Our customers run server racks in small data rooms and must keep offline copies of their data.
We want a 1U rackmount LTO tape drive that their computers reach over the network.

1. Volume is 1,500 a year. Aim for €900 a unit to build, without the tape mechanism, and at most €60,000 of tooling.
2. It fits one unit of an EIA-310 19-inch rack: panel 482.6 x 43.65 mm, holes 465.1 mm apart, 450 mm between posts.
3. Our slide rails carry the weight and take 10 mm on each side. They need M4 threads 160, 198, 269, 375, 394 and 413 mm behind the panel's front, 6.35 mm above and below mid-height, and one at 317 mm on mid-height. A 6.5 mm peg hole sits at 207 mm, 5.8 mm below mid-height.
4. At most 500 mm behind the posts' front face and 40 mm before it. At most 7 kg with one mechanism.
5. It takes the half-height LTO-9 mechanism we buy: 146 x 41.3 x 205 mm, M3 holes in its sides, SFF-8482 plug at the rear, no front cover. Leave room for a second one later.
6. A mechanism is swapped from the front, without tools, with the unit running, at 60 N or less. Inserting it upside down must do no damage.
7. Cartridges (105.4 x 102 x 21.5 mm) go in by hand. The opening closes by itself to limit dust. It needn't seal.
8. Power button and status lamp at the front. At the rear: two SFP+ ports, one RJ45 for management, one SFF-8644 SAS port and a C14 inlet for 110 to 240 V.
9. Air runs front to rear, entering at up to 30 °C. At 166 W it may warm by 20 K, also with any one fan stopped.
10. The unit is pulled out of the rack by hand, with 200 N on each side.
11. At most 0.1 ohm from the inlet's earth pin to any metal that can be touched.

## Design

**What 43.65 mm of height leaves**

The mechanism is 41.3 mm high, so shell and play share 2.35 mm. This settles most of the layout. Two mechanisms can't be stacked. Side by side they take 292 mm of the 430 mm between the slide rails, so the bays stand left and right, with button and lamp between them. The left bay gets the mechanism. A blank closes the right one, so that air doesn't bypass the drive.

| Question | Chosen | Also weighed | Why it loses |
|---|---|---|---|
| Shell | 0.76 mm steel | 1.21 mm steel | 43.65 - 2.42 = 41.23 mm, less than the mechanism |
| Carrier | two side rails | plate under the mechanism | a 0.76 mm plate leaves 0.07 mm of play |
| Connection | card edge that mates by itself | cable with a spare loop | over 200 mm of loop must fold up behind the mechanism at each swap |
| Rear fans | three | two | with one stopped, the last has too little pressure (below) |
| Supply | closed unit with its own inlet | open board | bare mains inside the case |

Steel is cheap, and a shell of about 2.4 kg fits the 7 kg limit, so aluminium isn't needed.

**A sled without a floor**

Two 1.21 mm steel rails are screwed to the mechanism's sides. They stand 0.25 mm proud above and below, so their edges slide on floor and cover and the mechanism touches neither. Height play is 0.33 mm. Channels on the floor guide the rails with 0.4 mm on each side. They reach from floor to cover and so prop the cover beside the bays.

Two captive M3 thumbscrews clamp the sled's tabs against the guides' front flanges. The tabs are the stop: the card ends 1 mm short of the socket's bottom, so the contacts carry no clamping load. Each thumbscrew needs 8 turns (4 mm at 0.5 mm pitch). A lever would be quicker, but adds pieces at each bay.

**Plugging in live, and the right way up**

An adapter board sits on the mechanism's plug and ends in a card edge. It floats 0.7 mm up and down on two shoulder screws, so the plug sets its place and not the sheet metal. The bay's socket has a 1.6 mm funnel, which covers the 0.4 mm of side play.

The bulkhead carries both the socket and two 5 mm guide pins, so their positions share one piece. The pins enter the sled's rear wall 19 mm before home, and the card enters its socket at 11 mm. Upside down, the holes lie 4.3 mm off the pins, and the sled stops 8 mm before the card touches. Ground contacts must meet first, then supply, then a presence contact that lets the backplane switch the bay on.

**Air through a crowded front**

Taking 166 W away at 20 K needs 166 / (1.2 x 20) = 6.9 l/s. Louvres, centre slots and end holes give about 760 mm² together, so air enters at up to 9 m/s, a velocity head of nearly 50 Pa. That calls for strong fans: 40 x 28 mm, 8.5 l/s free, 300 Pa shut off. On a straight-line curve, one fan alone at 6.9 l/s has about 60 Pa, which leaves almost nothing for bulkhead, heat sink and grille. Two share the flow at about 180 Pa. Hence three, with one to spare.

A stopped fan would let air run back through it, so a film flap hangs behind each. A baffle leads the air through the processor's heat sink and over the port cages.

**The cartridge's door**

The bezel's mouth is 110.6 mm wide and narrows inside the mechanism to 106 mm. The cartridge lifts a flap hinged at the top. Raised, the flap clears the cartridge by 1 mm. The fans' suction pulls it open: one velocity head of 50 Pa on 2,200 mm² at an 11 mm lever is 1.2 N mm, and sharp-edged openings can lose 2.7 times that, 3.2 N mm at 6.9 l/s. With all fans running more air flows, but less than 8.5 l/s. The case is estimated to take 175 Pa at 7.5 l/s, so at 8.5 l/s it would take 175 x (8.5 / 7.5)² = 225 Pa, where the rear fans move only 6.4 l/s and the supply's under 1.8. That keeps the pull on the flap below 3.2 x (8.5 / 6.9)² = 4.9 N mm.

The spring of 0.45 mm wire, wound up 55°, gives E d⁴ / (10.8 D N) x 55/360, about 4.3 N mm. That is less than the pull can be, so a stronger spring is needed. With 0.4 mm wire and 42° it would be 2 N mm, and the flap would be pulled open. Raising the flap winds the spring up to 145° and 11.3 N mm. That is 1,270 N/mm² in the wire, or about 1,430 with the coil's curvature; it breaks at about 2,000. A loaded cartridge keeps the spring wound up, so set and fatigue are to be worked out for the stronger one.

**Pulling 200 N on each side**

A U handle of 4 mm rod sits on each rack ear. Taken as a simple beam, its grip sees 200 x 26 / 4 = 1,300 N mm, or 207 N/mm². The handle stands 11.7 mm outside the ear's leg, so the leg bends with 2,340 N mm. Across its front screw holes 16 mm of width remain, 1.9 mm thick: about 250 N/mm² with the direct pull. Ordinary galvanised sheet may yield there, so ears and handles are S355.

**Pieces and how they are made**

At 1,500 a year, stamping dies for the big sheet pieces would use up the tooling money. They are punched and folded on general machines, and moulds are kept for small plastic pieces.

| Pieces | Material | Process and what it asks |
|---|---|---|
| Tray, cover, baffle, fan box | galvanised steel 0.76 mm | turret punch, brake; threads in formed collars |
| Guides, bulkhead | galvanised steel 1.21 mm | the same; one guide shape serves all four places |
| Front panels, blank, sled rails | galvanised steel 1.21 mm | laser, brake; bend radius of one thickness |
| Ears | S355, 1.9 mm | laser, brake; 2.85 mm bend radius, reliefs at its ends |
| Handles | S355 rod | bend, drill, tap |
| Guide pins | 11SMnPb30 | turn, zinc |
| Bezel, flap, eject button | PC-ABS V0 | injection mould |
| Lamp lens | PC | injection mould |
| Flap spring | 301 stainless wire | coil |
| Heat sink springs | 304 stainless wire | coil |
| Fan flaps | PC V0 film 0.125 mm | steel-rule die |
| Heat sink | aluminium 6063-T6 | saw from extrusion, drill |
| Four boards | FR4 | etch, place, reflow |

Only faces that show are painted. Laps and countersinks stay bare, so each screwed joint bonds its piece to the earthed tray.

Bought: mechanism, 350 W supply with inlet and fan, fans, connectors, power button, thumbscrews, contact strips and screws.

**Building it up from the floor**

1. Press standoffs into the tray; screw in the guides.
2. Fit pins and backplane to the bulkhead, then the bulkhead to the tray.
3. Add earth stud, supply, bridge board with heat sink, fan box with fans and flaps, and baffle.
4. Add centre panel, ears with handles, and end panels. Plug the harnesses, then close the cover.
5. Press the eject button onto the mechanism's plunger, then snap the bezel with its flap over it; add adapter and rails.
6. Slide in sled and blank.

**Check against the brief**

| Need | Verdict |
|---|---|
| 1. Cost, tooling | Not costed; quotes must be set against the €900 and €60,000 before release. Served by general sheet tooling, one guide shape, small moulds and a bought closed supply |
| 2. Rack | Met: panel 482.6 x 43.65 mm, slots 465.1 mm apart |
| 3. Slide rails | Met: body 427.7 mm of 430 mm; threads and peg hole as asked |
| 4. Depth | Met: 439 mm behind the posts with the cord tie, 28 mm before them |
| 4. Mass | About 6.3 kg (shell 2.4, mechanism, supply and fans 2.2, rest 1.7); to be weighed |
| 5. Mechanism, second bay | Outline and side holes: met. The place of its plug and the pockets for the bezel's snaps are assumed, to be checked on a sample. A second one needs its own sled |
| 6. Swap | No tools: met with a spare that is already on its own sled. Upside down: met, stops 8 mm early. Swap while running, and 60 N: to be tested |
| 7. Cartridge, door | Entry met: 2.6 mm a side at the bezel, 1 mm under the raised flap, 0.3 mm a side in the mechanism's throat. Self-closing against suction: missed by the sums above, 4.3 N mm against up to 4.9; the spring must be made stronger, then tested with all fans running. Closing behind a loaded cartridge: missed, since it holds the flap up. The buyer is to be asked whether the cartridge itself then limits dust enough; if not, the flap must be redesigned to shut in front of it |
| 8. Controls, ports | All in place; the bridge board's data lanes are still to be laid out |
| 9. Cooling | To be tested; 7.5 l/s is estimated with one rear fan stopped, a rise of 18 K. Missed if the supply's own fan stops, since it has no spare and the supply could overheat. Before release the supply must have two fans, either able to cool it alone against the rear fans' suction; whether one fits this space, and at what price, is to be found out |
| 10. Pull | Handle and ear hold by the sums above. The 0.76 mm wall round the ear's screws is to be tested |
| 11. Earth | To be tested on each unit |

Weak spots I accept: the shut flap leaves gaps of 3.8 mm at its sides and 2.6 mm below, so it only limits dust. The front openings are tight, which costs fan pressure and noise. Eight turns per thumbscrew is slow.

Some changes needed before release aren't in the model yet: it still has a supply with one fan, the weaker flap spring and a bridge board without data lanes.

design.py (build123d, millimetres) builds the pieces and their assembly, and ends with product, the parts list, where each made piece names the folder of its shop programs. Its other words: bodies: what moves as one, the first standing still; joins: how the copies of a body hold; joints: a tree, each at 0 in the pose drawn; after: joints that move first; stops: copies that meet at the end of a range; springs: their two ends; cables: drawn only; order: each copy with the way it comes from, and how far; show: about six seconds of the product at work; comes_out: pulls right out; bends: pressed aside as the other moves; limbs: a latch, tab or flap that bends as part of its piece; yearly: how many are made in a year; spec: the ratings, loads, sizes and flows of such a product; tools: tool points with their payload. Part 1 of 2:

FILE: design.py
"""1U rack tape unit: two half-height bays, a drive on a sled in the left one and a blank in the right."""
from math import cos, radians, sin, tan

from build123d import *


# Sheet gauges; every inside bend radius but the ear's is one thickness
THIN, SHEET, THICK = 0.76, 1.21, 1.9
SEAM, PLAY, LAP, RELIEF, PRESS = 0.3, 0.5, 0.1, 3, 0.2
COLLARS = {3: 0.9, 4: 1}  # height for each thread
M3_CLEAR, FLUSH_HEAD, CLINCH_HOLE, CLINCH_H, PCB, PCB_HOLE = 3.4, 4.5, 4.2, 1.5, 1.6, 3.2

# Rack face: EIA-310, 1U. The ears locate the unit; rails, sold apart, carry its weight
RACK_W, HEIGHT, RACK_HOLES, RACK_PITCH, RACK_SLOT = 482.6, 43.65, 465.1, 15.875, (10, 7)
MID, ROOF = HEIGHT / 2, HEIGHT - THIN
EAR_LEG, EAR_LEG_H, EAR_CORNER, EAR_BEND = 56, 22, 2.5, 1.5 * THICK
EAR_SCREWS_Y = (28, 49)  # the front pair
HANDLE_X, HANDLE_D, HANDLE_SPAN, HANDLE_OUT, HANDLE_R, HANDLE_TAP = 223, 4, 26, 24, 5, 8
HANDLE_HEAD, HANDLE_SINK, HANDLE_CLEAR = 4.7, 5.5, 2.9  # ISO 7046 M2.5, flush with the face that lies on the rack post

# Tray and cover
HALF, DEPTH, NOSE, SKIRT = 213, 430, 22, 10
INNER, REAR, WALL_TOP = HALF - THIN, DEPTH - THIN, ROOF - THIN
CORNER_X, COVER_X, COVER_Y = INNER - LAP, HALF + LAP + THIN, DEPTH + LAP + THIN
SIDE_ROWS = (MID - 6.35, MID + 6.35)
RAIL_HOLES = [(y, z) for y in (160, 198, 269, 375, 394, 413) for z in SIDE_ROWS] + [(317, MID)]
RAIL_PEG, RAIL_PEG_D = (207, 16), 6.5
SKIRT_Z = 38
SKIRT_SCREWS = [(y, SKIRT_Z) for y in (35, 222, 409)]
LIP_SCREWS_X = (-171, -76, 19, 114)
DIMPLE_X, DIMPLE_H = -157.5, 0.2  # a shut dimple, since a screw here would strike the drive

# Front
BAY_X, BAY_HALF, FRONT_HALF = 111, 74.5, 213.7
FIX_X, FIX_Z, FIX_SINK, THUMB_Z, FERRULE_HOLE, THUMB_OUT = 84, 35, 5, 16.5, 5.6, 4
TAB_X, TAB_H, TAB_R = 89, 21, 1.5
TAB_Z = (THUMB_Z - TAB_H / 2, THUMB_Z + TAB_H / 2)
VENT_X, VENT_D, VENT_PITCH, SLOT_X, SLOT_W, SLOT_FROM = 205, 2.8, 5.1, 18, 2.5, (7, 8.5, 9.5, 9.5, 6.5)
LENS_Z, LENS_D, LENS_PROUD, LENS_SPIGOT = 29.7, 21, 1.5, 13.8
POWER_Z, POWER_D, POWER_PUSH = 9.6, 12, 1.5
NUT_SPACER, NUT_GAP_HALF, NUT_GAP_Y = 4.5, 8, 5.5  # room for a socket on the switch's nut
FINGER_T, FINGER_ROOT, FINGER_CREST, FINGER_TIP, FINGER_PITCH, FINGER_PRESS, FINGERS = 0.1, 12, 26, 31, 6, 0.3, {"blank": 24, "centre": 6}

# Drive: SFF-8551 half height, with an SFF-8482 plug; places are from the middle of its bay
DRIVE_W, DRIVE_H, DRIVE_L, BEZEL_DEPTH = 146, 41.3, 205, 6
RUNNER = 0.25  # how far the sled's rails stand proud of the drive, above and below
DRIVE_Z, DRIVE_END = THIN + RUNNER, BEZEL_DEPTH + DRIVE_L
DRIVE_HOLES_Y, DRIVE_HOLES_Z = (BEZEL_DEPTH + 47.4, BEZEL_DEPTH + 126.6), (DRIVE_Z + 10, DRIVE_Z + 21.8)
CARTRIDGE, CARTRIDGE_Y, FUNNEL_Y = (105.4, 102, 21.5), 8, 13  # LTO: wide, long, high; loaded, it stays under the flap and holds it up
BEZEL_W, BEZEL_H, BEZEL_WALL, BEZEL_RIM, BEZEL_STEP, DRAFT = 148.8, 43, 2, 1.8, 0.4, 1
MOUTH_X, MOUTH_HALF, MOUTH_Z, SILL_NOTCH_X, SILL_NOTCH = -11, 55.3, (15.2, 39.5), 25, (10, 0.6)
LOUVRES, LOUVRE_GAP = ((1.6, 6.4), (7.4, 11.6)), 2
FLAP_HALF, FLAP_BOTTOM, FLAP_T, FLAP_BAR, FLAP_OPEN = 51.5, 17.8, 2, 37.5, 90
PIVOT_Y, PIVOT_Z, PIVOT_D, PIVOT_ENDS, TOE_X, TOE_Z = 4, 39.7, 2.2, (-60.5, 65), (55.6, 57.6), 33
SNAP_Z, SNAP_W, SNAP_T, SNAP_CATCH, SNAP_TIP, BARB = 24, 10, 1.5, 15, 18, 0.6
WIRE, COIL_R, COIL_PITCH, COIL_TURNS, LEG, HOOK, LEG_LEAN, PRELOAD = 0.45, 1.5, 0.47, 8, 5.5, 2, (17.7, 2.85), 55
EJECT_AT, EJECT_D, EJECT_PUSH, PLUNGER_D, READY_AT, READY_D, RIB = (52.3, 31.4), 9, 1, 3, (61.2, 28.2), 3, 0.4

# Sled and guides
RAIL_IN, RAIL_Z = DRIVE_W / 2, (THIN, THIN + DRIVE_H + 2 * RUNNER)
RAIL_OUT, NECK_Y, NECK_FLARE, SLED_END, SLED_OUT = RAIL_IN + SHEET, 20, 2.2, 242, 260
TAIL_Y, TAIL_Z, TAIL_LEAD, RAMP = 229, (12, 37), 3.5, (12, 4.5)
GUIDE_IN, GUIDE_EDGE, GUIDE_END, FLANGE = RAIL_OUT + 0.4, 90.3, 216, 14
GUIDE_SCREW_X, GUIDE_SCREWS_Y, GUIDE_WINDOW, GUIDE_WINDOWS_Y = 83, (31.5, 188), (48, 20), (66, 122, 178)
PIN_X, PIN_Z, PIN_D, PIN_L, PIN_TAPER, PIN_TIP, PIN_TAP, EYE_D, EYE_SLOT = 61, 19.5, 5, 22, 4, 2, 7, 5.8, 8
ADAPTER, ADAPTER_Y, ADAPTER_Z, TONGUE_W, TONGUE_END, BEVEL = (136, 22), 223, 12, 26, 249, (20, 1.1)
FLOAT, POST_X, POST_Y, SHOULDER_D, SHELF_X, SHELF_Y = 0.7, 63, 227, 4, (54, 67.5), 221
CARD_Z, SHELF_TOP, POST_H = ADAPTER_Z + PCB / 2, ADAPTER_Z - FLOAT - CLINCH_H, 6
SAS_PLUG, SAS_SOCKET, SAS_PEGS, SAS_PEGS_Y = (34, 5, 1.2), (42, 14, 6), (38, 1.55), 215
SAS_SOCKET_Y = DRIVE_END - SAS_PLUG[1] + SEAM

# Bulkhead, backplane and baffle
BULKHEAD_Y, BULKHEAD_TOP, BULKHEAD_FOOT = 245, 218, 262
BULKHEAD_TOP_SCREWS = [(s * 112.5, 224) for s in (-1, 1)]
BULKHEAD_SIDE_SCREWS = [(255, z) for z in (7.5, 16.5)]
BULKHEAD_FLOOR_SCREWS = [(x, 256) for x in (-180, -55, 55, 180)]
AIR_WINDOW, AIR_WINDOWS_X, AIR_WINDOW_Z = (40, 11), (38, 85, 132, 179), 31.5
BULKHEAD_GROMMET, BULKHEAD_GROMMET_D, BAFFLE_GROMMET, BAFFLE_GROMMET_D = (0, 27.5), 19, (-188, 24), 25
BACKPLANE, BACKPLANE_Y, BACKPLANE_Z = (278, 20), BULKHEAD_Y + POST_H, 14
BACKPLANE_HOLES_X, SOCKET, SOCKET_FUNNEL, SOCKET_PEGS = (-134, -88, -25, 25, 88, 134), (33, 13, 8), 1.6, (29, 1.55)
BACKPLANE_PLUGS_X = {"supply": 0, "bridge": -48, "lamp": 44, "sas": 66}
BAFFLE_Y, BAFFLE_TOP, BAFFLE_END, BAFFLE_WINDOW, BAFFLE_WINDOW_Z = 306, 313, 124, (46, 24), 22.5
BAFFLE_TOP_SCREWS = [(-181, 327), (-32, 313)]
BAFFLE_FLOOR_SCREWS = [(x, BAFFLE_Y - 7) for x in (-190, -40, 110)]

# Bridge board, with places from its middle
BRIDGE, BRIDGE_X, BRIDGE_Y = (160, 116), -120, 369.5
BRIDGE_TOP = POST_H + PCB
BRIDGE_HOLES = [(x, y) for x in (-74, 0, 74) for y in (-52, 52)]
SFP_X, SAS_X, RJ45_X, PORT_Y, RJ45_Y = (-52, -22), 22, 52, 62.5, DEPTH - BRIDGE_Y
SFP, SFP_WALL, SAS_PORT, RJ45 = (14, 48.8, 8.95), 0.25, (13.2, 38, 13.3), (15.9, 21.9, 13.5)
SFP_SHELL = (SFP[0] + 2 * SFP_WALL, SFP[1] + SFP_WALL, SFP[2] + 2 * SFP_WALL)
SFP_OPENING, SAS_OPENING, RJ45_OPENING = (15.25, 10.4), (14.2, 14.3), (16.9, 14.5)  # the first to INF-8074
SFP_PEGS, MINI_SAS_PEGS, RJ45_PEGS, RJ45_SHIELD = (9.6, 1.55), (16, 1.55), (11.43, 3.25), (15.49, 1.6)
SFP_PEGS_Y, RJ45_PEGS_Y = PORT_Y - 43, RJ45_Y - 10.9
BRIDGE_PLUGS = {"supply": (-47, -46), "sas": (-30, -50)}
FAN_PLUGS = [(70, y) for y in (32, 21, 10)]
CHIP_AT, CHIP, PAD_T = (37, -28), (23, 23, 2.5), 0.5
SINK, FIN_T, FIN_H, FIN_PITCH, FINS = (62, 50, 3), 1.3, 20, 4.7, 10
SINK_Z, SINK_PINS = BRIDGE_TOP + CHIP[2] + PAD_T, ((-26.5, -18), (26.5, 18))
SINK_WIRE, SINK_SPRING_D, SINK_SPRING_L = 0.5, 4.6, 7

# Lamp board, supply and fans
LAMP_W, LAMP_Z, LAMP_POST, LAMP_POST_X, LAMP_POST_Z, LAMP_PLUGS_X = 38, (6, 37), 8, 14, 10.5, {"backplane": -11, "button": 11}
LAMP_Y = SHEET + LAMP_POST + PCB
PSU, PSU_X, PSU_WINDOW, PSU_FOOT_Y = (81.5, 150, 40.5), 165, (67, 31), 290
PSU_SCREWS = [(-37.3, 8), (-37.3, 35), (37.3, 8), (37.3, 35)]
FAN, FAN_DEPTH, FAN_HOLES, FAN_CLEAR, FAN_MOUTH, FAN_PITCH, FAN_X, FAN_Y = 40, 28, 32, 4.3, 35, 43, 32, 400
FANS_X, FAN_BOX_HALF, FAN_BOX_TAB = [FAN_X + k * FAN_PITCH for k in (-1, 0, 1)], 66, 12
FILM, FILM_HALF, FILM_ROOT, FILM_CORNER, FILM_OPEN = 0.125, 64, 12, 14, 35
GRILLE_D, GRILLE_PITCH, GRILLE_COUNT, GRILLE_Z = 4.8, 5.8, (21, 6), 18.6
EARTH_AT, LOCK_AT, LOCK_SLOT, TIE_AT, TIE_HOLE = (117, 11), (-200, 22), (7, 3), (117, 26), 4.8
SADDLES = {"lamp": (0, 130), "bridge": (-110, 280), "fans": (-20, 350)}
SAS_BEND = 17  # radius of the data cable's turns, over four diameters

X, Y, Z = Vector(1, 0, 0), Vector(0, 1, 0), Vector(0, 0, 1)
SIDES = (-1, 1)
UP, DOWN = (Align.CENTER, Align.CENTER, Align.MIN), (Align.CENTER, Align.CENTER, Align.MAX)
CUT = Mode.SUBTRACT


def pm(half, middle=0):
    return middle - half, middle + half


def facing(normal, points):
    """A place at each point, with its z along the normal."""
    return [Plane(p, z_dir=normal).location for p in points]


def block(xs, ys, zs, mode=Mode.ADD):
    with Locations(Vector(sum(xs), sum(ys), sum(zs)) / 2):
        Box(*(abs(b - a) for a, b in (xs, ys, zs)), mode=mode)


def drill(places, d, depth):
    with Locations(*places):
        Cylinder(d / 2, depth, align=DOWN, mode=CUT)


def countersink(places, t, head=FLUSH_HEAD, hole=M3_CLEAR):
    with Locations(*places):
        CounterSinkHole(hole / 2, head / 2, t, counter_sink_angle=90)


def collar(places, t, thread=3):
    """Extruded and tapped holes."""
    with Locations(*places):
        Cylinder((thread + t) / 2, COLLARS[thread], align=UP)
    drill([p * Pos(Z=COLLARS[thread]) for p in places], thread, t + COLLARS[thread])


def folded(plane, t, span, line, radius=None):
    """Sheet on the left of a line, bent at its corners, running across the plane over the span."""
    points = [Vector(p) for p in line]
    normals = [Z.cross(b - a).normalized() for a, b in zip(points, points[1:])]
    back = [p + (m + n) * t / (1 + m.dot(n)) for p, m, n in zip(points, normals[:1] + normals, normals + normals[-1:])]
    axis = Vector(*map(abs, plane.z_dir))
    with BuildPart() as sheet:
        with BuildSketch(Plane(axis * min(span), plane.x_dir, plane.z_dir)):
            with BuildLine():
                for skin, outside in ((points, 1), (back, -1)):
                    start = skin[0]
                    for corner, m, n in zip(skin[1:], normals, normals[1:]):
                        turn = 1 if m.cross(n).Z > 0 else -1
                        arm = turn * ((radius or t) + t * (turn == outside))
                        centre = corner + (m + n) * arm / (1 + m.dot(n))
                        Line(start, centre - m * arm)
                        start = ThreePointArc(centre - m * arm, centre - (m + n).normalized() * arm, centre - n * arm) @ 1
                    Line(start, skin[-1])
                Line(points[0], back[0])
                Line(points[-1], back[-1])
            make_face()
        extrude(amount=abs(span[1] - span[0]), dir=axis)
    return sheet.part


def turned(*profile):
    """A profile of (radius, z), revolved about z."""
    with BuildPart() as piece:
        with BuildSketch(Plane.XZ):
            Polygon(*profile, align=None)
        revolve()
    return piece.part


# Places of the flush screws, on the outer face that takes the head
GUIDES = [(bay * BAY_X, s) for bay in SIDES for s in SIDES]
FLOOR_SCREWS = facing(-Z, [(x + s * GUIDE_SCREW_X, y) for x, s in GUIDES for y in GUIDE_SCREWS_Y]
                      + BULKHEAD_FLOOR_SCREWS + BAFFLE_FLOOR_SCREWS + [(PSU_X, PSU_FOOT_Y)])
TOP_SCREWS = facing(Z, [(x, y, HEIGHT) for x, y in [(s * (BAY_X - GUIDE_SCREW_X), y) for s in SIDES for y in GUIDE_SCREWS_Y]
                        + BULKHEAD_TOP_SCREWS + BAFFLE_TOP_SCREWS])
LIP_SCREWS = facing(Y, [(x, COVER_Y, SKIRT_Z) for x in LIP_SCREWS_X])
EAR_SCREWS = [(y, z) for y in EAR_SCREWS_Y for z in SIDE_ROWS]
PINS_X = [x + s * PIN_X for x, s in GUIDES]
FAN_SCREWS = [(x + a, z) for x in FANS_X for a in pm(FAN_HOLES / 2) for z in pm(FAN_HOLES / 2, MID)]
FAN_BOX_SCREWS = [(x, z) for x in pm(FAN_BOX_HALF + FAN_BOX_TAB / 2 + 1, FAN_X) for z in SIDE_ROWS]


def both_sides(x, points, way=1):
    return [p for s in SIDES for p in facing(s * way * X, [(s * x, y, z) for y, z in points])]


def make_tray():
    with BuildPart() as tray:
        add(folded(Plane.XZ, THIN, (NOSE, DEPTH), [(-HALF, WALL_TOP), (-HALF, 0), (HALF, 0), (HALF, WALL_TOP)]))
        block(pm(HALF), (DEPTH - RELIEF, DEPTH), (0, RELIEF), CUT)
        add(folded(Plane.YZ, THIN, pm(HALF - RELIEF), [(DEPTH - SKIRT, 0), (DEPTH, 0), (DEPTH, SKIRT)]))
        block(pm(HALF - RELIEF), (REAR, DEPTH), (RELIEF, WALL_TOP))
        for low, end in ((2 * RELIEF, DEPTH - SKIRT), (HEIGHT - SKIRT, SKIRT_SCREWS[-1][0] - 5)):  # the last skirt screws tie the corners
            add(folded(Plane.XY, THIN, (low, WALL_TOP), [(CORNER_X, end), (CORNER_X, DEPTH), (-CORNER_X, DEPTH), (-CORNER_X, end)]))
        for s in SIDES:  # the walls run on to the ears
            block((s * INNER, s * HALF), (THICK + EAR_BEND + SEAM, NOSE), (RELIEF, WALL_TOP))
        block(pm(NUT_GAP_HALF - PLAY), (NUT_GAP_Y + PLAY, NOSE), (0, THIN))  # fills the gap under the switch
        collar(both_sides(INNER, SKIRT_SCREWS[:-1], -1) + both_sides(CORNER_X - THIN, SKIRT_SCREWS[-1:], -1)
               + facing(-Y, [(x, REAR, SKIRT_Z) for x in LIP_SCREWS_X]), THIN)
        drill(both_sides(HALF, SKIRT_SCREWS[-1:]), M3_CLEAR, THIN)
        collar(both_sides(INNER, RAIL_HOLES, -1), THIN, 4)  # for the M4x6 screws of slide rails
        drill(both_sides(HALF, [RAIL_PEG]), RAIL_PEG_D, THIN)
        countersink(FLOOR_SCREWS + both_sides(HALF, EAR_SCREWS + BULKHEAD_SIDE_SCREWS), THIN)
        drill([Pos(BRIDGE_X + x, BRIDGE_Y + y, THIN) for x, y in BRIDGE_HOLES], CLINCH_HOLE, THIN)
        with BuildSketch(Plane.XZ.offset(-DEPTH)):  # rear wall
            columns, rows = GRILLE_COUNT
            for row in range(rows):
                with Locations((FAN_X, GRILLE_Z + (row - (rows - 1) / 2) * GRILLE_PITCH * sin(radians(60)))), GridLocations(GRILLE_PITCH, 0, columns - row % 2, 1):
                    Circle(GRILLE_D / 2)
            with Locations((PSU_X, MID)):
                Rectangle(*PSU_WINDOW)
            with Locations(*[(PSU_X + x, z) for x, z in PSU_SCREWS], *FAN_BOX_SCREWS):
                Circle(M3_CLEAR / 2)
            with Locations(EARTH_AT):
                Circle(4.5 / 2)
            with Locations(TIE_AT):
                Circle(TIE_HOLE / 2)
            with Locations(LOCK_AT):
                Rectangle(*LOCK_SLOT)
            for x, shell, opening in [(x, SFP_SHELL, SFP_OPENING) for x in SFP_X] + [(SAS_X, SAS_PORT, SAS_OPENING), (RJ45_X, RJ45, RJ45_OPENING)]:
                with Locations((BRIDGE_X + x, BRIDGE_TOP + shell[2] / 2)):
                    Rectangle(*opening)
        extrude(amount=THIN, mode=CUT)
    return tray.part


def make_cover():
    x, z = COVER_X, HEIGHT - SKIRT
    with BuildPart() as cover:
        add(folded(Plane.XZ, THIN, (NOSE, DEPTH - 1), [(x, z), (x, HEIGHT), (-x, HEIGHT), (-x, z)]))
        add(folded(Plane.YZ, THIN, pm(HALF - 1), [(COVER_Y, z), (COVER_Y, HEIGHT), (DEPTH - SKIRT, HEIGHT)]))  # laps the rear wall
        block((PSU_X - PSU[0] / 2, HALF), (DEPTH, COVER_Y), (z, z + SKIRT / 2), CUT)
        countersink(TOP_SCREWS + LIP_SCREWS + both_sides(x, SKIRT_SCREWS), THIN)
        with Locations((DIMPLE_X, GUIDE_SCREWS_Y[0], ROOF)):
            Cylinder(FLUSH_HEAD / 2, DIMPLE_H, align=DOWN)
        drill([Pos(DIMPLE_X, GUIDE_SCREWS_Y[0], HEIGHT)], FLUSH_HEAD, DIMPLE_H)
    return cover.part


def make_ear():
    """The right ear, about the middle of the height; turned over, it is the left one."""
    root = INNER + THICK
    with BuildPart() as ear:
        with BuildSketch(Plane.XZ) as face:
            with Locations((root, 0)):
                Rectangle(RACK_W / 2 - root, HEIGHT, align=(Align.MIN, Align.CENTER))
            fillet(face.vertices().group_by(Axis.X)[-1], EAR_CORNER)
            with Locations((RACK_HOLES / 2, 0)), GridLocations(0, RACK_PITCH, 1, 3):  # rack 19, for M6
                SlotOverall(*RACK_SLOT, mode=CUT)
            with Locations((root, 0)):  # room for the bend, and a relief on each side of it
                Rectangle(2 * (EAR_BEND - THICK), EAR_LEG_H, mode=CUT)
                with GridLocations(0, EAR_LEG_H + THICK, 1, 2):
                    SlotOverall(2 * EAR_BEND - THICK, THICK, mode=CUT)
        extrude(amount=-THICK)
        add(folded(Plane.XY, THICK, pm(EAR_LEG_H / 2), [(INNER - THICK, EAR_LEG), (INNER - THICK, 0), (HANDLE_X, 0)], EAR_BEND))
        drill(facing(X, [(INNER, y, z - MID) for y, z in EAR_SCREWS]), 3, THICK)
        countersink(facing(Y, [(HANDLE_X, THICK, z) for z in pm(HANDLE_SPAN / 2)]), THICK, HANDLE_SINK, HANDLE_CLEAR)
    return ear.part


def make_handle():
    low, high = pm(HANDLE_SPAN / 2)
    with BuildPart() as handle:
        with BuildLine(Plane.YZ):
            FilletPolyline((0, low), (-HANDLE_OUT, low), (-HANDLE_OUT, high), (0, high), radius=HANDLE_R)
        with BuildSketch(Plane.XZ), Locations((0, low)):
            Circle(HANDLE_D / 2)
        sweep()
        drill(facing(Y, [(0, 0, low), (0, 0, high)]), 2.5, HANDLE_TAP)
    return handle.part


def channel(span):
    """The section of the front panels and the blank: a face with flanges back to the cover and the floor."""
    return folded(Plane.YZ, SHEET, span, [(NOSE - PLAY, HEIGHT), (0, HEIGHT), (0, 0), (NOSE - PLAY, 0)])


def tabs(bays, gap=0):
    """The outline of the tabs that carry the thumbscrews."""
    with BuildSketch(Plane.XZ) as outline:
        with Locations(*[(x, THUMB_Z) for x in bays]):
            RectangleRounded(2 * (TAB_X + gap), TAB_H + 2 * gap, TAB_R + gap)
    return outline.sketch

def make_end_panel(side):
    with BuildPart() as panel:
        add(channel((side * (BAY_X + BAY_HALF + PLAY), side * FRONT_HALF)))
        extrude(tabs([side * BAY_X], PLAY), -SHEET, mode=CUT)
        block((side * (INNER - THICK - SEAM), side * FRONT_HALF), (0, SHEET), pm(EAR_LEG_H / 2 + SEAM, MID), CUT)
        drill(facing(-Y, [(side * VENT_X, 0, MID + k * VENT_PITCH) for k in range(-3, 4)]), VENT_D, SHEET)
        countersink(facing(-Y, [(side * (BAY_X + FIX_X), 0, FIX_Z)]), SHEET, FIX_SINK)
    return panel.part

def make_centre_panel():
    with BuildPart() as panel:
        add(channel(pm(BAY_X - BAY_HALF - PLAY)))
        extrude(tabs(pm(BAY_X), PLAY), -SHEET, mode=CUT)
        block(pm(NUT_GAP_HALF), (NUT_GAP_Y, NOSE), (0, SHEET), CUT)
        with BuildSketch(Plane.XZ):
            for row, start in enumerate(SLOT_FROM, -1):
                with Locations(*[(x, MID + row * VENT_PITCH) for x in pm((start + SLOT_X) / 2)]):
                    SlotOverall(SLOT_X - start, SLOT_W)
            with Locations((0, LENS_Z)):
                Circle(LENS_SPIGOT / 2 + 0.1)
            with Locations((0, POWER_Z)):
                Circle(POWER_D / 2 + 0.1)
        extrude(amount=-SHEET, mode=CUT)
        countersink(facing(-Y, [(x, 0, FIX_Z) for x in pm(BAY_X - FIX_X)]), SHEET, FIX_SINK)
    return panel.part


def make_blank():
    with BuildPart() as blank:
        add(channel(pm(BAY_HALF)))
        extrude(tabs([0]), -SHEET)
        drill(facing(-Y, [(x, 0, THUMB_Z) for x in pm(FIX_X)]), FERRULE_HOLE, SHEET)
    return blank.part


def make_guide():
    """The right guide of a bay, with a flared mouth, about the middle of the height; turned over, it is the left one"""
    half, edge = MID - THIN, GUIDE_EDGE
    with BuildPart() as guide:
        add(folded(Plane.XZ, SHEET, (NOSE + SEAM, GUIDE_END), [(edge, half), (GUIDE_IN, half), (GUIDE_IN, -half), (edge, -half)]))
        add(folded(Plane.XY, SHEET, pm(half - RELIEF), [(GUIDE_IN, 2 * NOSE), (GUIDE_IN, NECK_Y), (GUIDE_IN + NECK_FLARE, SHEET), (edge, SHEET)]))
        collar(facing(Y, [(FIX_X, 2 * SHEET, z) for z in pm(FIX_Z - MID)]), SHEET)
        drill(facing(Y, [(FIX_X, 2 * SHEET, z) for z in pm(MID - THUMB_Z)]), CLINCH_HOLE, SHEET)
        for s in SIDES:
            collar(facing(-s * Z, [(GUIDE_SCREW_X, y, s * (half - SHEET)) for y in GUIDE_SCREWS_Y]), SHEET)
        for y in GUIDE_WINDOWS_Y:
            block((GUIDE_IN, GUIDE_IN + SHEET), pm(GUIDE_WINDOW[0] / 2, y), pm(GUIDE_WINDOW[1] / 2), CUT)
    return guide.part


def make_bulkhead():
    """Carries the backplane and the guide pins"""
    front, back, half = BULKHEAD_Y, BULKHEAD_Y + SHEET, CORNER_X - 2 * SHEET
    with BuildPart() as wall:
        add(folded(Plane.YZ, SHEET, pm(half), [(BULKHEAD_TOP, ROOF - SHEET), (front, ROOF - SHEET), (front, THIN), (BULKHEAD_FOOT, THIN)]))
        add(folded(Plane.XY, SHEET, (4, 20), [(-CORNER_X, BULKHEAD_FOOT), (-CORNER_X, front), (CORNER_X, front), (CORNER_X, BULKHEAD_FOOT)]))
        collar(facing(-Z, [(x, y, ROOF - SHEET) for x, y in BULKHEAD_TOP_SCREWS]) + both_sides(CORNER_X - SHEET, BULKHEAD_SIDE_SCREWS, -1)
               + facing(Z, [(x, y, THIN + SHEET) for x, y in BULKHEAD_FLOOR_SCREWS]), SHEET)
        with BuildSketch(Plane.XZ.offset(-back)):
            with Locations(*[(s * x, AIR_WINDOW_Z) for s in SIDES for x in AIR_WINDOWS_X]):
                Rectangle(*AIR_WINDOW)
            with Locations(*[(x, CARD_Z) for x in pm(BAY_X)]):
                Rectangle(SOCKET[0] + 1, SOCKET[2] + 1)
            with Locations(*[(x, PIN_Z) for x in PINS_X]):
                Circle(PCB_HOLE / 2)
            with Locations(*[(x, BACKPLANE_Z) for x in BACKPLANE_HOLES_X]):
                Circle(CLINCH_HOLE / 2)
            with Locations(BULKHEAD_GROMMET):
                Circle(BULKHEAD_GROMMET_D / 2)
        extrude(amount=SHEET, mode=CUT)
    return wall.part


def make_baffle():
    """Props the cover and leads the air through the heat sink and over the cages"""
    back, sink_x = BAFFLE_Y + THIN, BRIDGE_X + CHIP_AT[0]
    with BuildPart() as baffle:
        add(folded(Plane.YZ, THIN, (-INNER + 2, BAFFLE_END), [(BAFFLE_Y - FLANGE, THIN), (back, THIN), (back, ROOF - THIN), (BAFFLE_TOP, ROOF - THIN)]))
        for x, y in BAFFLE_TOP_SCREWS:  # narrow tabs leave the board's screws and plugs in reach
            block(pm(6, x), (BAFFLE_TOP, y + 6), (ROOF - THIN, ROOF))
        collar(facing(-Z, [(x, y, ROOF - THIN) for x, y in BAFFLE_TOP_SCREWS]) + facing(Z, [(x, y, 2 * THIN) for x, y in BAFFLE_FLOOR_SCREWS]), THIN)
        with BuildSketch(Plane.XZ.offset(-back)):
            with Locations((sink_x, BAFFLE_WINDOW_Z), (sink_x - SINK[0], BAFFLE_WINDOW_Z)):
                Rectangle(*BAFFLE_WINDOW)
            with Locations(BAFFLE_GROMMET):
                Circle(BAFFLE_GROMMET_D / 2)
        extrude(amount=THIN, mode=CUT)
    return baffle.part


def make_fan_box():
    """Carries the fans, and leaves their flaps room to swing inside the rear wall"""
    left, right = pm(FAN_BOX_HALF, FAN_X)
    front, foot = [(left, FAN_Y), (right, FAN_Y)], REAR - THIN
    with BuildPart() as box:
        add(folded(Plane.XY, THIN, (THIN, ROOF), [(left, REAR - 2), *front, (right, REAR - 2)]))
        add(folded(Plane.XY, THIN, pm(MID - 4, MID), [(left - FAN_BOX_TAB, foot), (left, foot), *front, (right, foot), (right + FAN_BOX_TAB, foot)]))
        collar(facing(-Y, [(x, foot, z) for x, z in FAN_BOX_SCREWS]), THIN)
        drill(facing(-Y, [(x, FAN_Y, MID) for x in FANS_X]), FAN_MOUTH, THIN)
        drill(facing(-Y, [(x, FAN_Y, z) for x, z in FAN_SCREWS]), FAN_CLEAR, THIN)  # fan 40 seat
    return box.part


def make_fan_flaps():
    """Film under the fans' upper screws, about the middle fan. A running fan lifts its flap, and the others' suction shuts that of a stopped one"""
    top = FAN / 2 + 0.8
    with BuildPart() as film:
        with BuildSketch() as flaps:
            with GridLocations(FAN_PITCH, 0, len(FANS_X), 1):
                Rectangle(FAN, FAN)
            chamfer(flaps.vertices().group_by(Axis.Y)[0], FILM_CORNER)
            with Locations((0, top)):
                Rectangle(2 * FILM_HALF, top - FILM_ROOT, align=(Align.CENTER, Align.MAX))
            with GridLocations(FAN_PITCH, 0, len(FANS_X), 1), Locations(*[(x, top) for x in pm(FAN_HOLES / 2)]):
                Rectangle(FAN_CLEAR, 2 * top - FAN_HOLES + FAN_CLEAR, mode=CUT)
        extrude(amount=FILM)
    return film.part


def make_rail(side):
    """A side of the sled. Its edges run between floor and cover and keep the drive off both. The tail leads it in from all four sides,
    and has a shelf for the adapter and an eye for a guide pin, which stops a sled that is upside down. All but the tab"""
    (low, high), (run, rise) = RAIL_Z, RAMP
    front, back, end = NOSE + 2, DRIVE_END + 2, SLED_END - SHEET
    with BuildPart() as rail:
        add(folded(Plane.XY, SHEET, TAB_Z, [(RAIL_IN, front), (RAIL_IN, NECK_Y), (RAIL_IN + NECK_FLARE, 0), (TAB_X, 0)]))
        fillet(rail.edges().filter_by(Axis.Y).group_by(Axis.X)[-1], TAB_R)
        with BuildSketch(Plane.YZ.offset(RAIL_IN)):
            Polygon((front, TAB_Z[0]), (front + run, low), (back, low), (back + run, low + rise), (TAIL_Y - 2, TAIL_Z[0]), (TAIL_Y - 2, TAIL_Z[1]),
                    (back, high), (front + run, high), (front, TAB_Z[1]), align=None)
        extrude(amount=SHEET)
        add(folded(Plane.XY, SHEET, TAIL_Z, [(SHELF_X[0], end), (RAIL_IN - TAIL_LEAD, end), (RAIL_IN, TAIL_Y), (RAIL_IN, TAIL_Y - 2)]))
        add(folded(Plane.YZ, SHEET, SHELF_X, [(SHELF_Y, SHELF_TOP - SHEET), (SLED_END, SHELF_TOP - SHEET), (SLED_END, TAIL_Z[0])]))
        with BuildSketch(Plane.XZ.offset(-SLED_END)), Locations((PIN_X, PIN_Z)):  # one eye locates, the other takes up the drive's width
            Circle(EYE_D / 2) if side > 0 else SlotOverall(EYE_SLOT, EYE_D)
        extrude(amount=SHEET, mode=CUT)
        drill(facing(-Y, [(FIX_X, 0, THUMB_Z)]), FERRULE_HOLE, SHEET)
        drill([Pos(POST_X, POST_Y, SHELF_TOP)], CLINCH_HOLE, SHEET)
        countersink(facing(X, [(RAIL_OUT, y, DRIVE_HOLES_Z[0]) for y in DRIVE_HOLES_Y]), SHEET)
    return rail.part if side > 0 else mirror(rail.part, Plane.YZ)


def make_guide_pin():
    """Leads the sled's card edge into its socket"""
    r = PIN_D / 2
    with BuildPart() as pin:
        add(turned((0, 0), (r, 0), (r, PIN_L - PIN_TAPER), (PIN_TIP / 2, PIN_L), (0, PIN_L)))
        drill(facing(-Z, [(0, 0, 0)]), 3, PIN_TAP)
    return pin.part


def snap_arm():
    """The right snap arm of the bezel, from the middle of the mouth. It leans in and narrows by the draft."""
    lean = tan(radians(DRAFT))
    inner = [(MOUTH_HALF - (y - BEZEL_WALL) * lean, y) for y in (BEZEL_WALL, SNAP_CATCH, SNAP_TIP)]
    root, catch, tip = inner
    with BuildPart() as arm:
        with BuildSketch(Plane.XY.offset(SNAP_Z)):
            Polygon((root[0] + SNAP_T, root[1]), (tip[0] + SNAP_T, SNAP_TIP), (tip[0] + 0.4, SNAP_TIP),
                    (catch[0] - BARB, SNAP_CATCH + 0.5), (catch[0] - BARB, SNAP_CATCH), catch, root, align=None)
        extrude(amount=SNAP_W / 2, both=True)
        with BuildSketch(Plane.XZ.offset(-BEZEL_WALL)), Locations((MOUTH_HALF, SNAP_Z)):
            Rectangle(SNAP_W, SNAP_W)
        extrude(amount=SNAP_TIP, dir=Y, taper=DRAFT, mode=Mode.INTERSECT)
    return arm.part


def make_bezel():
    back = Plane((0, BEZEL_DEPTH, MID), X, -Y)
    mouth, pivot_r = pm(MOUTH_HALF, MOUTH_X), PIVOT_D / 2 + 0.15
    with BuildPart() as bezel:
        with BuildSketch(back):
            RectangleRounded(BEZEL_W, BEZEL_H, 0.8)
        extrude(amount=BEZEL_DEPTH, taper=DRAFT)
        with BuildSketch(back):
            RectangleRounded(BEZEL_W - 2 * BEZEL_RIM, BEZEL_H - 2 * BEZEL_RIM, 0.8)
        extrude(amount=BEZEL_DEPTH - BEZEL_WALL, taper=DRAFT, mode=CUT)
        fillet(bezel.faces().filter_by(Plane.XZ).sort_by(Axis.Y)[1].edges(), 0.5)
        block(mouth, (0, BEZEL_STEP), (0, HEIGHT), CUT)
        block(mouth, (0, BEZEL_WALL), MOUTH_Z, CUT)
        for x in pm(SILL_NOTCH_X, MOUTH_X):
            block(pm(SILL_NOTCH[0] / 2, x), (0, BEZEL_WALL), (MOUTH_Z[0] - SILL_NOTCH[1], MOUTH_Z[0]), CUT)
        with BuildSketch(Plane.YZ.offset(MOUTH_X)):
            for low, high in LOUVRES:
                Polygon((BEZEL_STEP, low), (BEZEL_WALL - 0.5, high - LOUVRE_GAP), (BEZEL_WALL, high - LOUVRE_GAP), (BEZEL_WALL, high), (BEZEL_STEP, high), align=None)
        extrude(amount=MOUTH_HALF, both=True, mode=CUT)
        drill(facing(-Y, [(EJECT_AT[0], 0, EJECT_AT[1])]), EJECT_D + 0.8, BEZEL_WALL)
        drill(facing(-Y, [(READY_AT[0], 0, READY_AT[1])]), READY_D, BEZEL_WALL)
        for end in PIVOT_ENDS:  # cradles of the flap, closed by the drive
            x, s = MOUTH_X + end, 1 if end > 0 else -1
            block((x - 2.5 * s, x + 1.5 * s), (BEZEL_WALL, PIVOT_Y + 1), (PIVOT_Z - 2.5, HEIGHT - 1.5))
            with BuildSketch(Plane.YZ.offset(x + 0.2 * s)):
                SlotCenterPoint((PIVOT_Y + 0.5, PIVOT_Z), (PIVOT_Y, PIVOT_Z), 2 * pivot_r)
            extrude(amount=-2.7 * s, mode=CUT)
        with Locations((MOUTH_X, 0, 0)):
            add([snap_arm(), mirror(snap_arm(), Plane.YZ, mode=Mode.PRIVATE)])
    return bezel.part


def make_flap():
    """About its pivot. The toes stop it against the bezel, and the spring presses on the right one."""
    top = -0.5
    with BuildPart() as flap:
        block(pm(FLAP_HALF), (-FLAP_T, 0), (FLAP_BOTTOM - PIVOT_Z, top))
        block(pm(TOE_X[1]), (-FLAP_T, 0), (FLAP_BAR - PIVOT_Z, top))
        for s in SIDES:
            block([s * x for x in TOE_X], (-FLAP_T, 0), (TOE_Z - PIVOT_Z, top))
        with BuildSketch(Plane.YZ.offset(PIVOT_ENDS[0])):
            Circle(PIVOT_D / 2)
        extrude(amount=PIVOT_ENDS[1] - PIVOT_ENDS[0])
    return flap.part


def spring_leg(which):
    """Root and tip of the flap spring's hooked leg (0) and of its leg on the drive (1)."""
    lean, s = radians(LEG_LEAN[which]), 2 * which - 1
    root = Vector(which * COIL_PITCH * SPRING_WRAP / 360, s * COIL_R * cos(lean), s * COIL_R * sin(lean))
    return root, root + Vector(0, sin(lean), -cos(lean)) * LEG


SPRING_WRAP = 360 * COIL_TURNS + 180 + LEG_LEAN[0] - LEG_LEAN[1]


def make_flap_spring():
    (root, tip), (far_root, far_tip) = spring_leg(0), spring_leg(1)
    with BuildPart() as spring:
        with BuildSketch(Plane.YZ.offset(-WIRE / 2 - 0.01)):
            Circle(COIL_R + WIRE / 2 + 0.01)
            Circle(COIL_R - WIRE / 2 - 0.01, mode=CUT)
        extrude(amount=far_root.X + WIRE + 0.02)
        with BuildLine(mode=Mode.PRIVATE) as hook:
            FilletPolyline(root, tip, tip - HOOK * X, radius=2 * WIRE)
        for path in (hook.wire(), Edge.make_line(far_root, far_tip)):
            with BuildSketch(Plane(path @ 0, z_dir=path % 0)):
                Circle(WIRE / 2)
            sweep(path=path)
    return spring.part


def make_eject_button():
    r, bore, dish = EJECT_D / 2, (PLUNGER_D + PRESS) / 2, 11
    with BuildPart() as button:
        add(turned((0, 0), (0, -BEZEL_WALL - 1), (bore, -BEZEL_WALL - 1), (bore, EJECT_PUSH - BEZEL_DEPTH), (2.6, EJECT_PUSH - BEZEL_DEPTH),
                   (2.6, -BEZEL_WALL - 1), (r + 1, -BEZEL_WALL - 1), (r + 1, -BEZEL_WALL), (r, -BEZEL_WALL), (r, 0)))
        with Locations((0, 0, EJECT_PUSH - BEZEL_DEPTH)), PolarLocations((PLUNGER_D - PRESS) / 2 + RIB, 6):  # crush ribs grip the plunger
            Cylinder(RIB, BEZEL_DEPTH - BEZEL_WALL - EJECT_PUSH, align=UP)
        with Locations((0, 0, dish - 0.8)):
            Sphere(dish, rotation=(90, 0, 0), mode=CUT)
    return button.part


def make_lens():
    r = LENS_SPIGOT / 2
    with BuildPart() as lens:
        add(turned((0, 0), (r - 1.2, 0), (r - 1.2, -3), (r, -3), (r, 0), (LENS_D / 2, 0), (LENS_D / 2, LENS_PROUD), (0, LENS_PROUD)))
        circles = lens.edges().filter_by(GeomType.CIRCLE).group_by(Axis.Z)
        fillet([circles[-1][0], circles[1].sort_by(SortBy.RADIUS)[0]], 0.5)
    return lens.part


def sink_section():
    with BuildSketch() as section:
        Rectangle(SINK[0], SINK[2], align=(Align.CENTER, Align.MIN))
        with GridLocations(FIN_PITCH, 0, FINS, 1):
            Rectangle(FIN_T, SINK[2] + FIN_H, align=(Align.CENTER, Align.MIN))
        fillet(section.vertices(), 0.5)
    return section.sketch


def make_heat_sink():
    """Sprung onto the bridge processor by two push pins"""
    with BuildPart() as sink:
        extrude(Plane.XZ * sink_section(), SINK[1] / 2, both=True)
        drill([Pos(x, y, SINK[2]) for x, y in SINK_PINS], PCB_HOLE, SINK[2])
    return sink.part


def bare_board(size, holes, connectors=()):
    """A connector is its place, the span of its two pegs and their holes' size."""
    with BuildPart() as board:
        Box(*size, PCB, align=UP)
        drill([Pos(x, y, PCB) for x, y in holes], PCB_HOLE, PCB)
        for x, y, span, d in connectors:
            drill([Pos(peg, y, PCB) for peg in pm(span / 2, x)], d, PCB)
    return board.part


BRIDGE_PIN_HOLES = [(CHIP_AT[0] + x, CHIP_AT[1] + y) for x, y in SINK_PINS]
LAMP_HOLES = [(x, LAMP_POST_Z - LENS_Z) for x in pm(LAMP_POST_X)]


def make_bridge_board():
    connectors = [(x, SFP_PEGS_Y, *SFP_PEGS) for x in SFP_X] + [(*BRIDGE_PLUGS["sas"], *MINI_SAS_PEGS)]
    connectors += [(RJ45_X, RJ45_PEGS_Y, *RJ45_PEGS), (RJ45_X, RJ45_PEGS_Y - 3.05, *RJ45_SHIELD)]
    return bare_board(BRIDGE, BRIDGE_HOLES + BRIDGE_PIN_HOLES, connectors)


def make_backplane():
    sockets = [(x, BACKPLANE_Z - CARD_Z, *SOCKET_PEGS) for x in pm(BAY_X)]
    return bare_board(BACKPLANE, [(x, 0) for x in BACKPLANE_HOLES_X], [(BACKPLANE_PLUGS_X["sas"], 0, *MINI_SAS_PEGS), *sockets])


def make_lamp_board():
    """About the lens; its legs straddle the switch."""
    with BuildPart() as board:
        block(pm(LAMP_W / 2), [z - LENS_Z for z in LAMP_Z], (0, PCB))
        block(pm(NUT_GAP_HALF), pm(NUT_GAP_HALF + 1, POWER_Z - LENS_Z), (0, PCB), CUT)
        fillet(board.edges().filter_by(Axis.Z), 1)
        drill([Pos(x, y, PCB) for x, y in LAMP_HOLES], PCB_HOLE, PCB)
    return board.part

def make_adapter_board():
    """Its two slots ride on shoulder screws, so that it floats sideways and up and down between the drive's plug and the bay's socket."""
    with BuildPart() as board:
        Box(*ADAPTER, PCB, align=UP)
        block(pm(TONGUE_W / 2), (0, TONGUE_END - ADAPTER_Y), (0, PCB))
        fillet(board.edges().filter_by(Axis.Z).filter_by(lambda e: abs(e.center().X) < TONGUE_W), 1)
        with BuildSketch(), Locations(*[(x, POST_Y - ADAPTER_Y) for x in pm(ADAPTER[0] / 2)]):
            SlotCenterToCenter(ADAPTER[0] - 2 * (POST_X - FLOAT), SHOULDER_D + 0.4)
        extrude(amount=PCB, mode=CUT)
        drill([Pos(x, SAS_PEGS_Y - ADAPTER_Y, PCB) for x in pm(SAS_PEGS[0] / 2)], SAS_PEGS[1], PCB)
    return board.part


# Bought parts
DRIVE_TAPS = both_sides(DRIVE_W / 2, [(y, z) for y in DRIVE_HOLES_Y for z in DRIVE_HOLES_Z])
PSU_TAPS = facing(Y, [(x, 0, z - THIN) for x, z in PSU_SCREWS]) + facing(-Z, [(0, PSU_FOOT_Y - REAR, 0)])

UNIT_TAP = 5


def make_drive():
    """The mechanism, sold without a bezel. Its front seats and the place of its plug are assumed, and its airway is one duct"""
    front, top, throat = BEZEL_DEPTH, DRIVE_Z + DRIVE_H, pm(CARTRIDGE[0] / 2 + 0.3, MOUTH_X)
    with BuildPart() as drive:
        block(pm(DRIVE_W / 2), (front, DRIVE_END), (DRIVE_Z, top))
        block(throat, (front, CARTRIDGE_Y + CARTRIDGE[1]), (MOUTH_Z[0], MOUTH_Z[0] + CARTRIDGE[2] + 0.4), CUT)
        with BuildSketch(Plane.XY.offset(MOUTH_Z[0])):  # funnel from the bezel's mouth to the throat
            (left, right), (throat_left, throat_right) = pm(MOUTH_HALF, MOUTH_X), throat
            Polygon((left, front), (right, front), (throat_right, FUNNEL_Y), (throat_left, FUNNEL_Y), align=None)
        extrude(amount=CARTRIDGE[2] + 0.4, mode=CUT)
        block(pm(FLAP_HALF + 0.5, MOUTH_X), (front, 26.5), (MOUTH_Z[0], PIVOT_Z), CUT)
        block(pm(TOE_X[1] + 1.2, MOUTH_X), (front, FUNNEL_Y), (TOE_Z - 1, PIVOT_Z + 0.6), CUT)
        for s in SIDES:  # seats of the bezel's snap arms
            block([MOUTH_X + s * (MOUTH_HALF + x) for x in (-SEAM, SNAP_T + 1)], (front, SNAP_TIP + 1), pm(SNAP_W / 2 + 0.1, SNAP_Z), CUT)
            block((MOUTH_X, MOUTH_X + s * MOUTH_HALF), (SNAP_CATCH - 0.05, SNAP_TIP + 1), pm(SNAP_W / 2 + 0.1, SNAP_Z), CUT)
        for end in PIVOT_ENDS:
            block(pm(1, MOUTH_X + end - (1 if end > 0 else -1)), (PIVOT_Y + PIVOT_D / 2 + 0.2, front), pm(1, PIVOT_Z))
        block(pm(DRIVE_W / 2 - 6), (front, DRIVE_END), (DRIVE_Z + 1.5, 12.5), CUT)
        plug_z = ADAPTER_Z + PCB + SAS_SOCKET[2] / 2
        block(pm(SAS_SOCKET[0] / 2 + 0.2), (DRIVE_END - SAS_PLUG[1], DRIVE_END), pm(SAS_SOCKET[2] / 2 + 0.2, plug_z), CUT)
        block(pm(SAS_PLUG[0] / 2), (DRIVE_END - SAS_PLUG[1], DRIVE_END), pm(SAS_PLUG[2] / 2, plug_z))
        drill(DRIVE_TAPS, 3, UNIT_TAP)
        drill(facing(-Y, [(EJECT_AT[0], front, EJECT_AT[1])]), PLUNGER_D + 0.1, 6)
    return drive.part


def make_supply():
    """From the foot of its rear face."""
    w, length, h = PSU
    inlet = Plane((17, 0, MID - THIN), -X, Y)
    with BuildPart() as supply:
        block(pm(w / 2), (-length, 0), (0, h))
        chamfer(supply.edges().filter_by(Axis.X).group_by(Axis.Y)[-1], 1)
        with BuildSketch(inlet) as recess:  # IEC C14
            Rectangle(24.25, 16.3)
            chamfer(recess.vertices().group_by(Axis.Y)[-1], 4.5)
        extrude(amount=-18, mode=CUT)
        for x, z, tip in ((-7, -2, -6), (7, -2, -6), (0, 2, -3)):
            block(pm(1, inlet.origin.X + x), (-18, tip), pm(2, inlet.origin.Z + z))
        for y, way in ((0, Y), (-length, -Y)):
            drill(facing(way, [(-17 + 5.5 * i, y, h / 2 + 5.5 * k) for i in range(-2, 3) for k in range(-2, 3)]), 4.5, 3)
        drill(PSU_TAPS, 3, UNIT_TAP)
    return supply.part


def make_fan():
    with BuildPart() as fan:
        with BuildSketch():
            RectangleRounded(FAN, FAN, 3)
            Circle(FAN / 2 - 1, mode=CUT)
            Circle(9.5)
            with GridLocations(FAN_HOLES, FAN_HOLES, 2, 2):
                Circle(3.5 / 2, mode=CUT)
        extrude(amount=-FAN_DEPTH)
        with Locations((0, 0, -3)), PolarLocations(14, 3):
            Box(11, 1.5, 3)
        with Locations((0, 0, -FAN_DEPTH + 9)), PolarLocations(13, 5):
            Box(9, 0.8, 10, rotation=(35, 0, 0))
    return fan.part


def shell(size, opening, mouth_y):
    """A port's shield, from the foot of its mouth, with the spring fingers that press on the bare edges of its opening."""
    w, length, h = size
    block(pm(w / 2), (-length, 0), (0, h))
    with Locations((0, DEPTH - THIN / 2 - BRIDGE_Y - mouth_y, h / 2)):
        with GridLocations(4, 0, 3, 1):
            Box(2.5, THIN, opening[1])
        with Locations(*[(0, 0, z) for z in pm(2)]):
            Box(opening[0], THIN, 2.5)


def make_sfp_cage():
    """SFP cage with its connector."""
    w, length, h = SFP
    with BuildPart() as cage:
        shell(SFP_SHELL, SFP_OPENING, PORT_Y)
        block(pm(w / 2), (-length, 0), (SFP_WALL, h + SFP_WALL), CUT)
        block(pm(1.5), (-5, -2), (-1, SFP_WALL), CUT)
        block(pm(5.6), (-47.6, -38.4), (0, 5.4))
        block(pm(4.7), (-44.4, -38.4), pm(0.65, SFP_WALL + 2.75), CUT)  # INF-8074: takes the card of a module that lies on the cage's floor
    return cage.part


def make_sas_port():
    """SFF-8644 cage."""
    w, _, h = SAS_PORT
    with BuildPart() as port:
        shell(SAS_PORT, SAS_OPENING, PORT_Y)
        block(pm(w / 2 - 0.6), (-24, 0), (0.6, h - 0.6), CUT)
        for z in pm(2, h / 2):
            block(pm(4), (-30, -24), pm(0.6, z), CUT)
    return port.part


def make_rj45():
    """RJ45 jack, latch down."""
    with BuildPart() as jack:
        shell(RJ45, RJ45_OPENING, RJ45_Y)
        block(pm(11.9 / 2), (-8.7, 0), (5, 11.8), CUT)
        block(pm(6.3 / 2), (-11.2, 0), (3.4, 11.8), CUT)
        block(pm(6.3 / 2), (-11.2, -2.4), (1.4, 5), CUT)
        block(pm(4.06 / 2), (-2.4, 0), (1.4, 5), CUT)
    return jack.part


def make_card_socket():
    """From the middle of its foot; the slot has a funnel."""
    w, depth, h = SOCKET
    with BuildPart() as socket:
        block(pm(w / 2), (-depth, 0), pm(h / 2))
        block(pm(TONGUE_W / 2 + 0.3), (-depth, TONGUE_END + 1 - BACKPLANE_Y), pm(PCB / 2 + 0.2), CUT)
        chamfer(socket.faces().sort_by(Axis.Y)[0].inner_wires()[0].edges(), SOCKET_FUNNEL)
    return socket.part


def make_drive_socket():
    """SFF-8482 receptacle, from the middle of its mouth."""
    w, length, h = SAS_SOCKET
    with BuildPart() as socket:
        block(pm(w / 2), (0, length), pm(h / 2))
        block(pm(SAS_PLUG[0] / 2 + 0.1), (0, SAS_PLUG[1] + 0.5), pm(SAS_PLUG[2] / 2 + 0.1), CUT)
    return socket.part


def cross_recess(z, size, depth):
    with BuildSketch(Plane.XY.offset(z)) as cross:
        Rectangle(size, size / 4)
        Rectangle(size / 4, size)
    extrude(cross.sketch, -depth, mode=CUT)


def make_flush_screw(d, length, head):
    with BuildPart() as screw:
        add(turned((0, 0), (0, -length), (d / 2 - 0.3, -length), (d / 2, 0.3 - length), (d / 2, (d - head) / 2), (head / 2, 0)))
        cross_recess(0, 0.8 * d, 1.2)
    return screw.part


def make_pan_screw(d, length, head, height):
    with BuildPart() as screw:
        add(turned((0, height), (0, -length), (d / 2 - 0.3, -length), (d / 2, 0.3 - length), (d / 2, 0), (head / 2, 0), (head / 2, 0.45 * height), (0.29 * head, height)))
        cross_recess(height, d, 0.6 * height)
    return screw.part


def make_shoulder_screw():
    """From the foot of its shoulder."""
    r, head = SHOULDER_D / 2, PCB + 2 * FLOAT
    with BuildPart() as screw:
        add(turned((0, head + 1.8), (0, -4), (1.2, -4), (1.5, -3.7), (1.5, 0), (r, 0), (r, head), (3.5, head), (3.5, head + 1.8)))
        cross_recess(head + 1.8, 3, 1.4)
    return screw.part


def make_fingers(count):
    """Contact strip on the top flange of a front panel, about the middle of the height. It bridges the seam and presses on the cover's bare underside;
    turned over, it presses on the floor."""
    flange, crest = MID - SHEET, MID - THIN + FINGER_PRESS
    line = [(FINGER_ROOT, flange), (NOSE, flange), (FINGER_CREST, crest), (FINGER_TIP, flange - 1)]
    with BuildPart() as strip:
        with BuildSketch(Plane.YZ):
            Polygon(*[(y, z - FINGER_T) for y, z in line], *line[::-1], align=None)
        extrude(amount=count * FINGER_PITCH / 2, both=True)
        with Locations((0, FINGER_CREST, flange)), GridLocations(FINGER_PITCH, 0, count - 1, 1):
            Box(0.6, FINGER_CREST - FINGER_ROOT, 4, mode=CUT)
    return strip.part


def make_cord_tie():
    """From the inside of the wall; its loop takes the mains cord."""
    r = TIE_HOLE / 2
    with BuildPart() as tie:
        add(turned((0, -4), (1, -4), (r + 0.5, -0.5), (r + 0.5, 0), (r, 0), (r, THIN), (4, THIN), (4, THIN + 2), (0, THIN + 2)))
        with Locations((0, 0, THIN + 6)):
            Cylinder(5, 4.5, rotation=(0, 90, 0))
            Cylinder(3.8, 4.5, rotation=(0, 90, 0), mode=CUT)
    return tie.part


def make_ferrule():
    r, neck = (FERRULE_HOLE + PRESS) / 2, THUMB_OUT - 0.4
    return turned((1.65, -SHEET), (r, -SHEET), (r, 0), (4.5, 0), (4.5, 2), (4, 2.5), (4, 6.5), (1.2, 6.5), (1.2, neck), (1.65, neck))


def make_thumbscrew():
    with BuildPart() as screw:
        add(turned((0, -4.2), (1.2, -4.2), (1.5, -3.9), (1.5, -0.4), (1.1, -0.4), (1.1, 6.5), (5.6, 6.5), (5.6, 11.8), (4.9, 12.5),
                   (3.8, 12.5), (3.8, 11.8), (3.2, 11.8), (2.6, 12.5), (0, 12.5)))
        with Locations((0, 0, 9.5)), PolarLocations(5.8, 20):
            Cylinder(0.45, 6, mode=CUT)
        cross_recess(12.5, 4, 2)
    return screw.part


def make_power_switch():
    r = POWER_D / 2
    with BuildPart() as switch:
        add(turned((0, -16), (r - 1, -16), (r - 1, -12), (r, -12), (r, 0), (7, 0), (7, 1.5), (5.8, 3), (5, 3), (5, 0), (3.9, 0), (3.9, -2 - POWER_PUSH), (0, -2 - POWER_PUSH)))
        with Locations((0, 0, -16)), GridLocations(5, 5, 2, 2):
            Box(2, 0.5, 4, align=DOWN)
    return switch.part


def make_nut(d, flats, height):
    with BuildPart() as nut:
        with BuildSketch():
            RegularPolygon(flats / 2, 6, major_radius=False)
            Circle(d / 2, mode=CUT)
        extrude(amount=height)
    return nut.part


def ring(outer, bore, height):
    return turned((bore / 2, 0), (outer / 2, 0), (outer / 2, height), (bore / 2, height))


def make_grommet(d, t):
    r = d / 2
    return turned((r - 1.5, -1.5), (r + 1, -1.5), (r + 1, 0), (r, 0), (r, t), (r + 1, t), (r + 1, t + 1.5), (r - 1.5, t + 1.5))


def make_lug():
    with BuildPart() as lug:
        add(ring(8, 4.3, 0.8))
        block(pm(1.8), (3, 8), (0, 0.8))
        block(pm(1.8), (8, 14), (0, 3.6))
    return lug.part


def make_light_pipe():
    r = (READY_D - PRESS) / 2
    with BuildPart() as pipe:
        add(turned((0, -5.5), (r, -5.5), (r, 0), (2, 0), (1.5, 0.5), (0, 0.7)))
        with PolarLocations((READY_D + PRESS) / 2 - RIB, 6):
            Cylinder(RIB, BEZEL_WALL, align=DOWN)
    return pipe.part


def make_saddle():
    """Cables pass along y."""
    with BuildPart() as saddle:
        Box(19, 19, 1.5, align=UP)
        Box(18, 4, 24, align=UP)
        block(pm(7.5), pm(2), (1.5, 22.5), CUT)
    return saddle.part
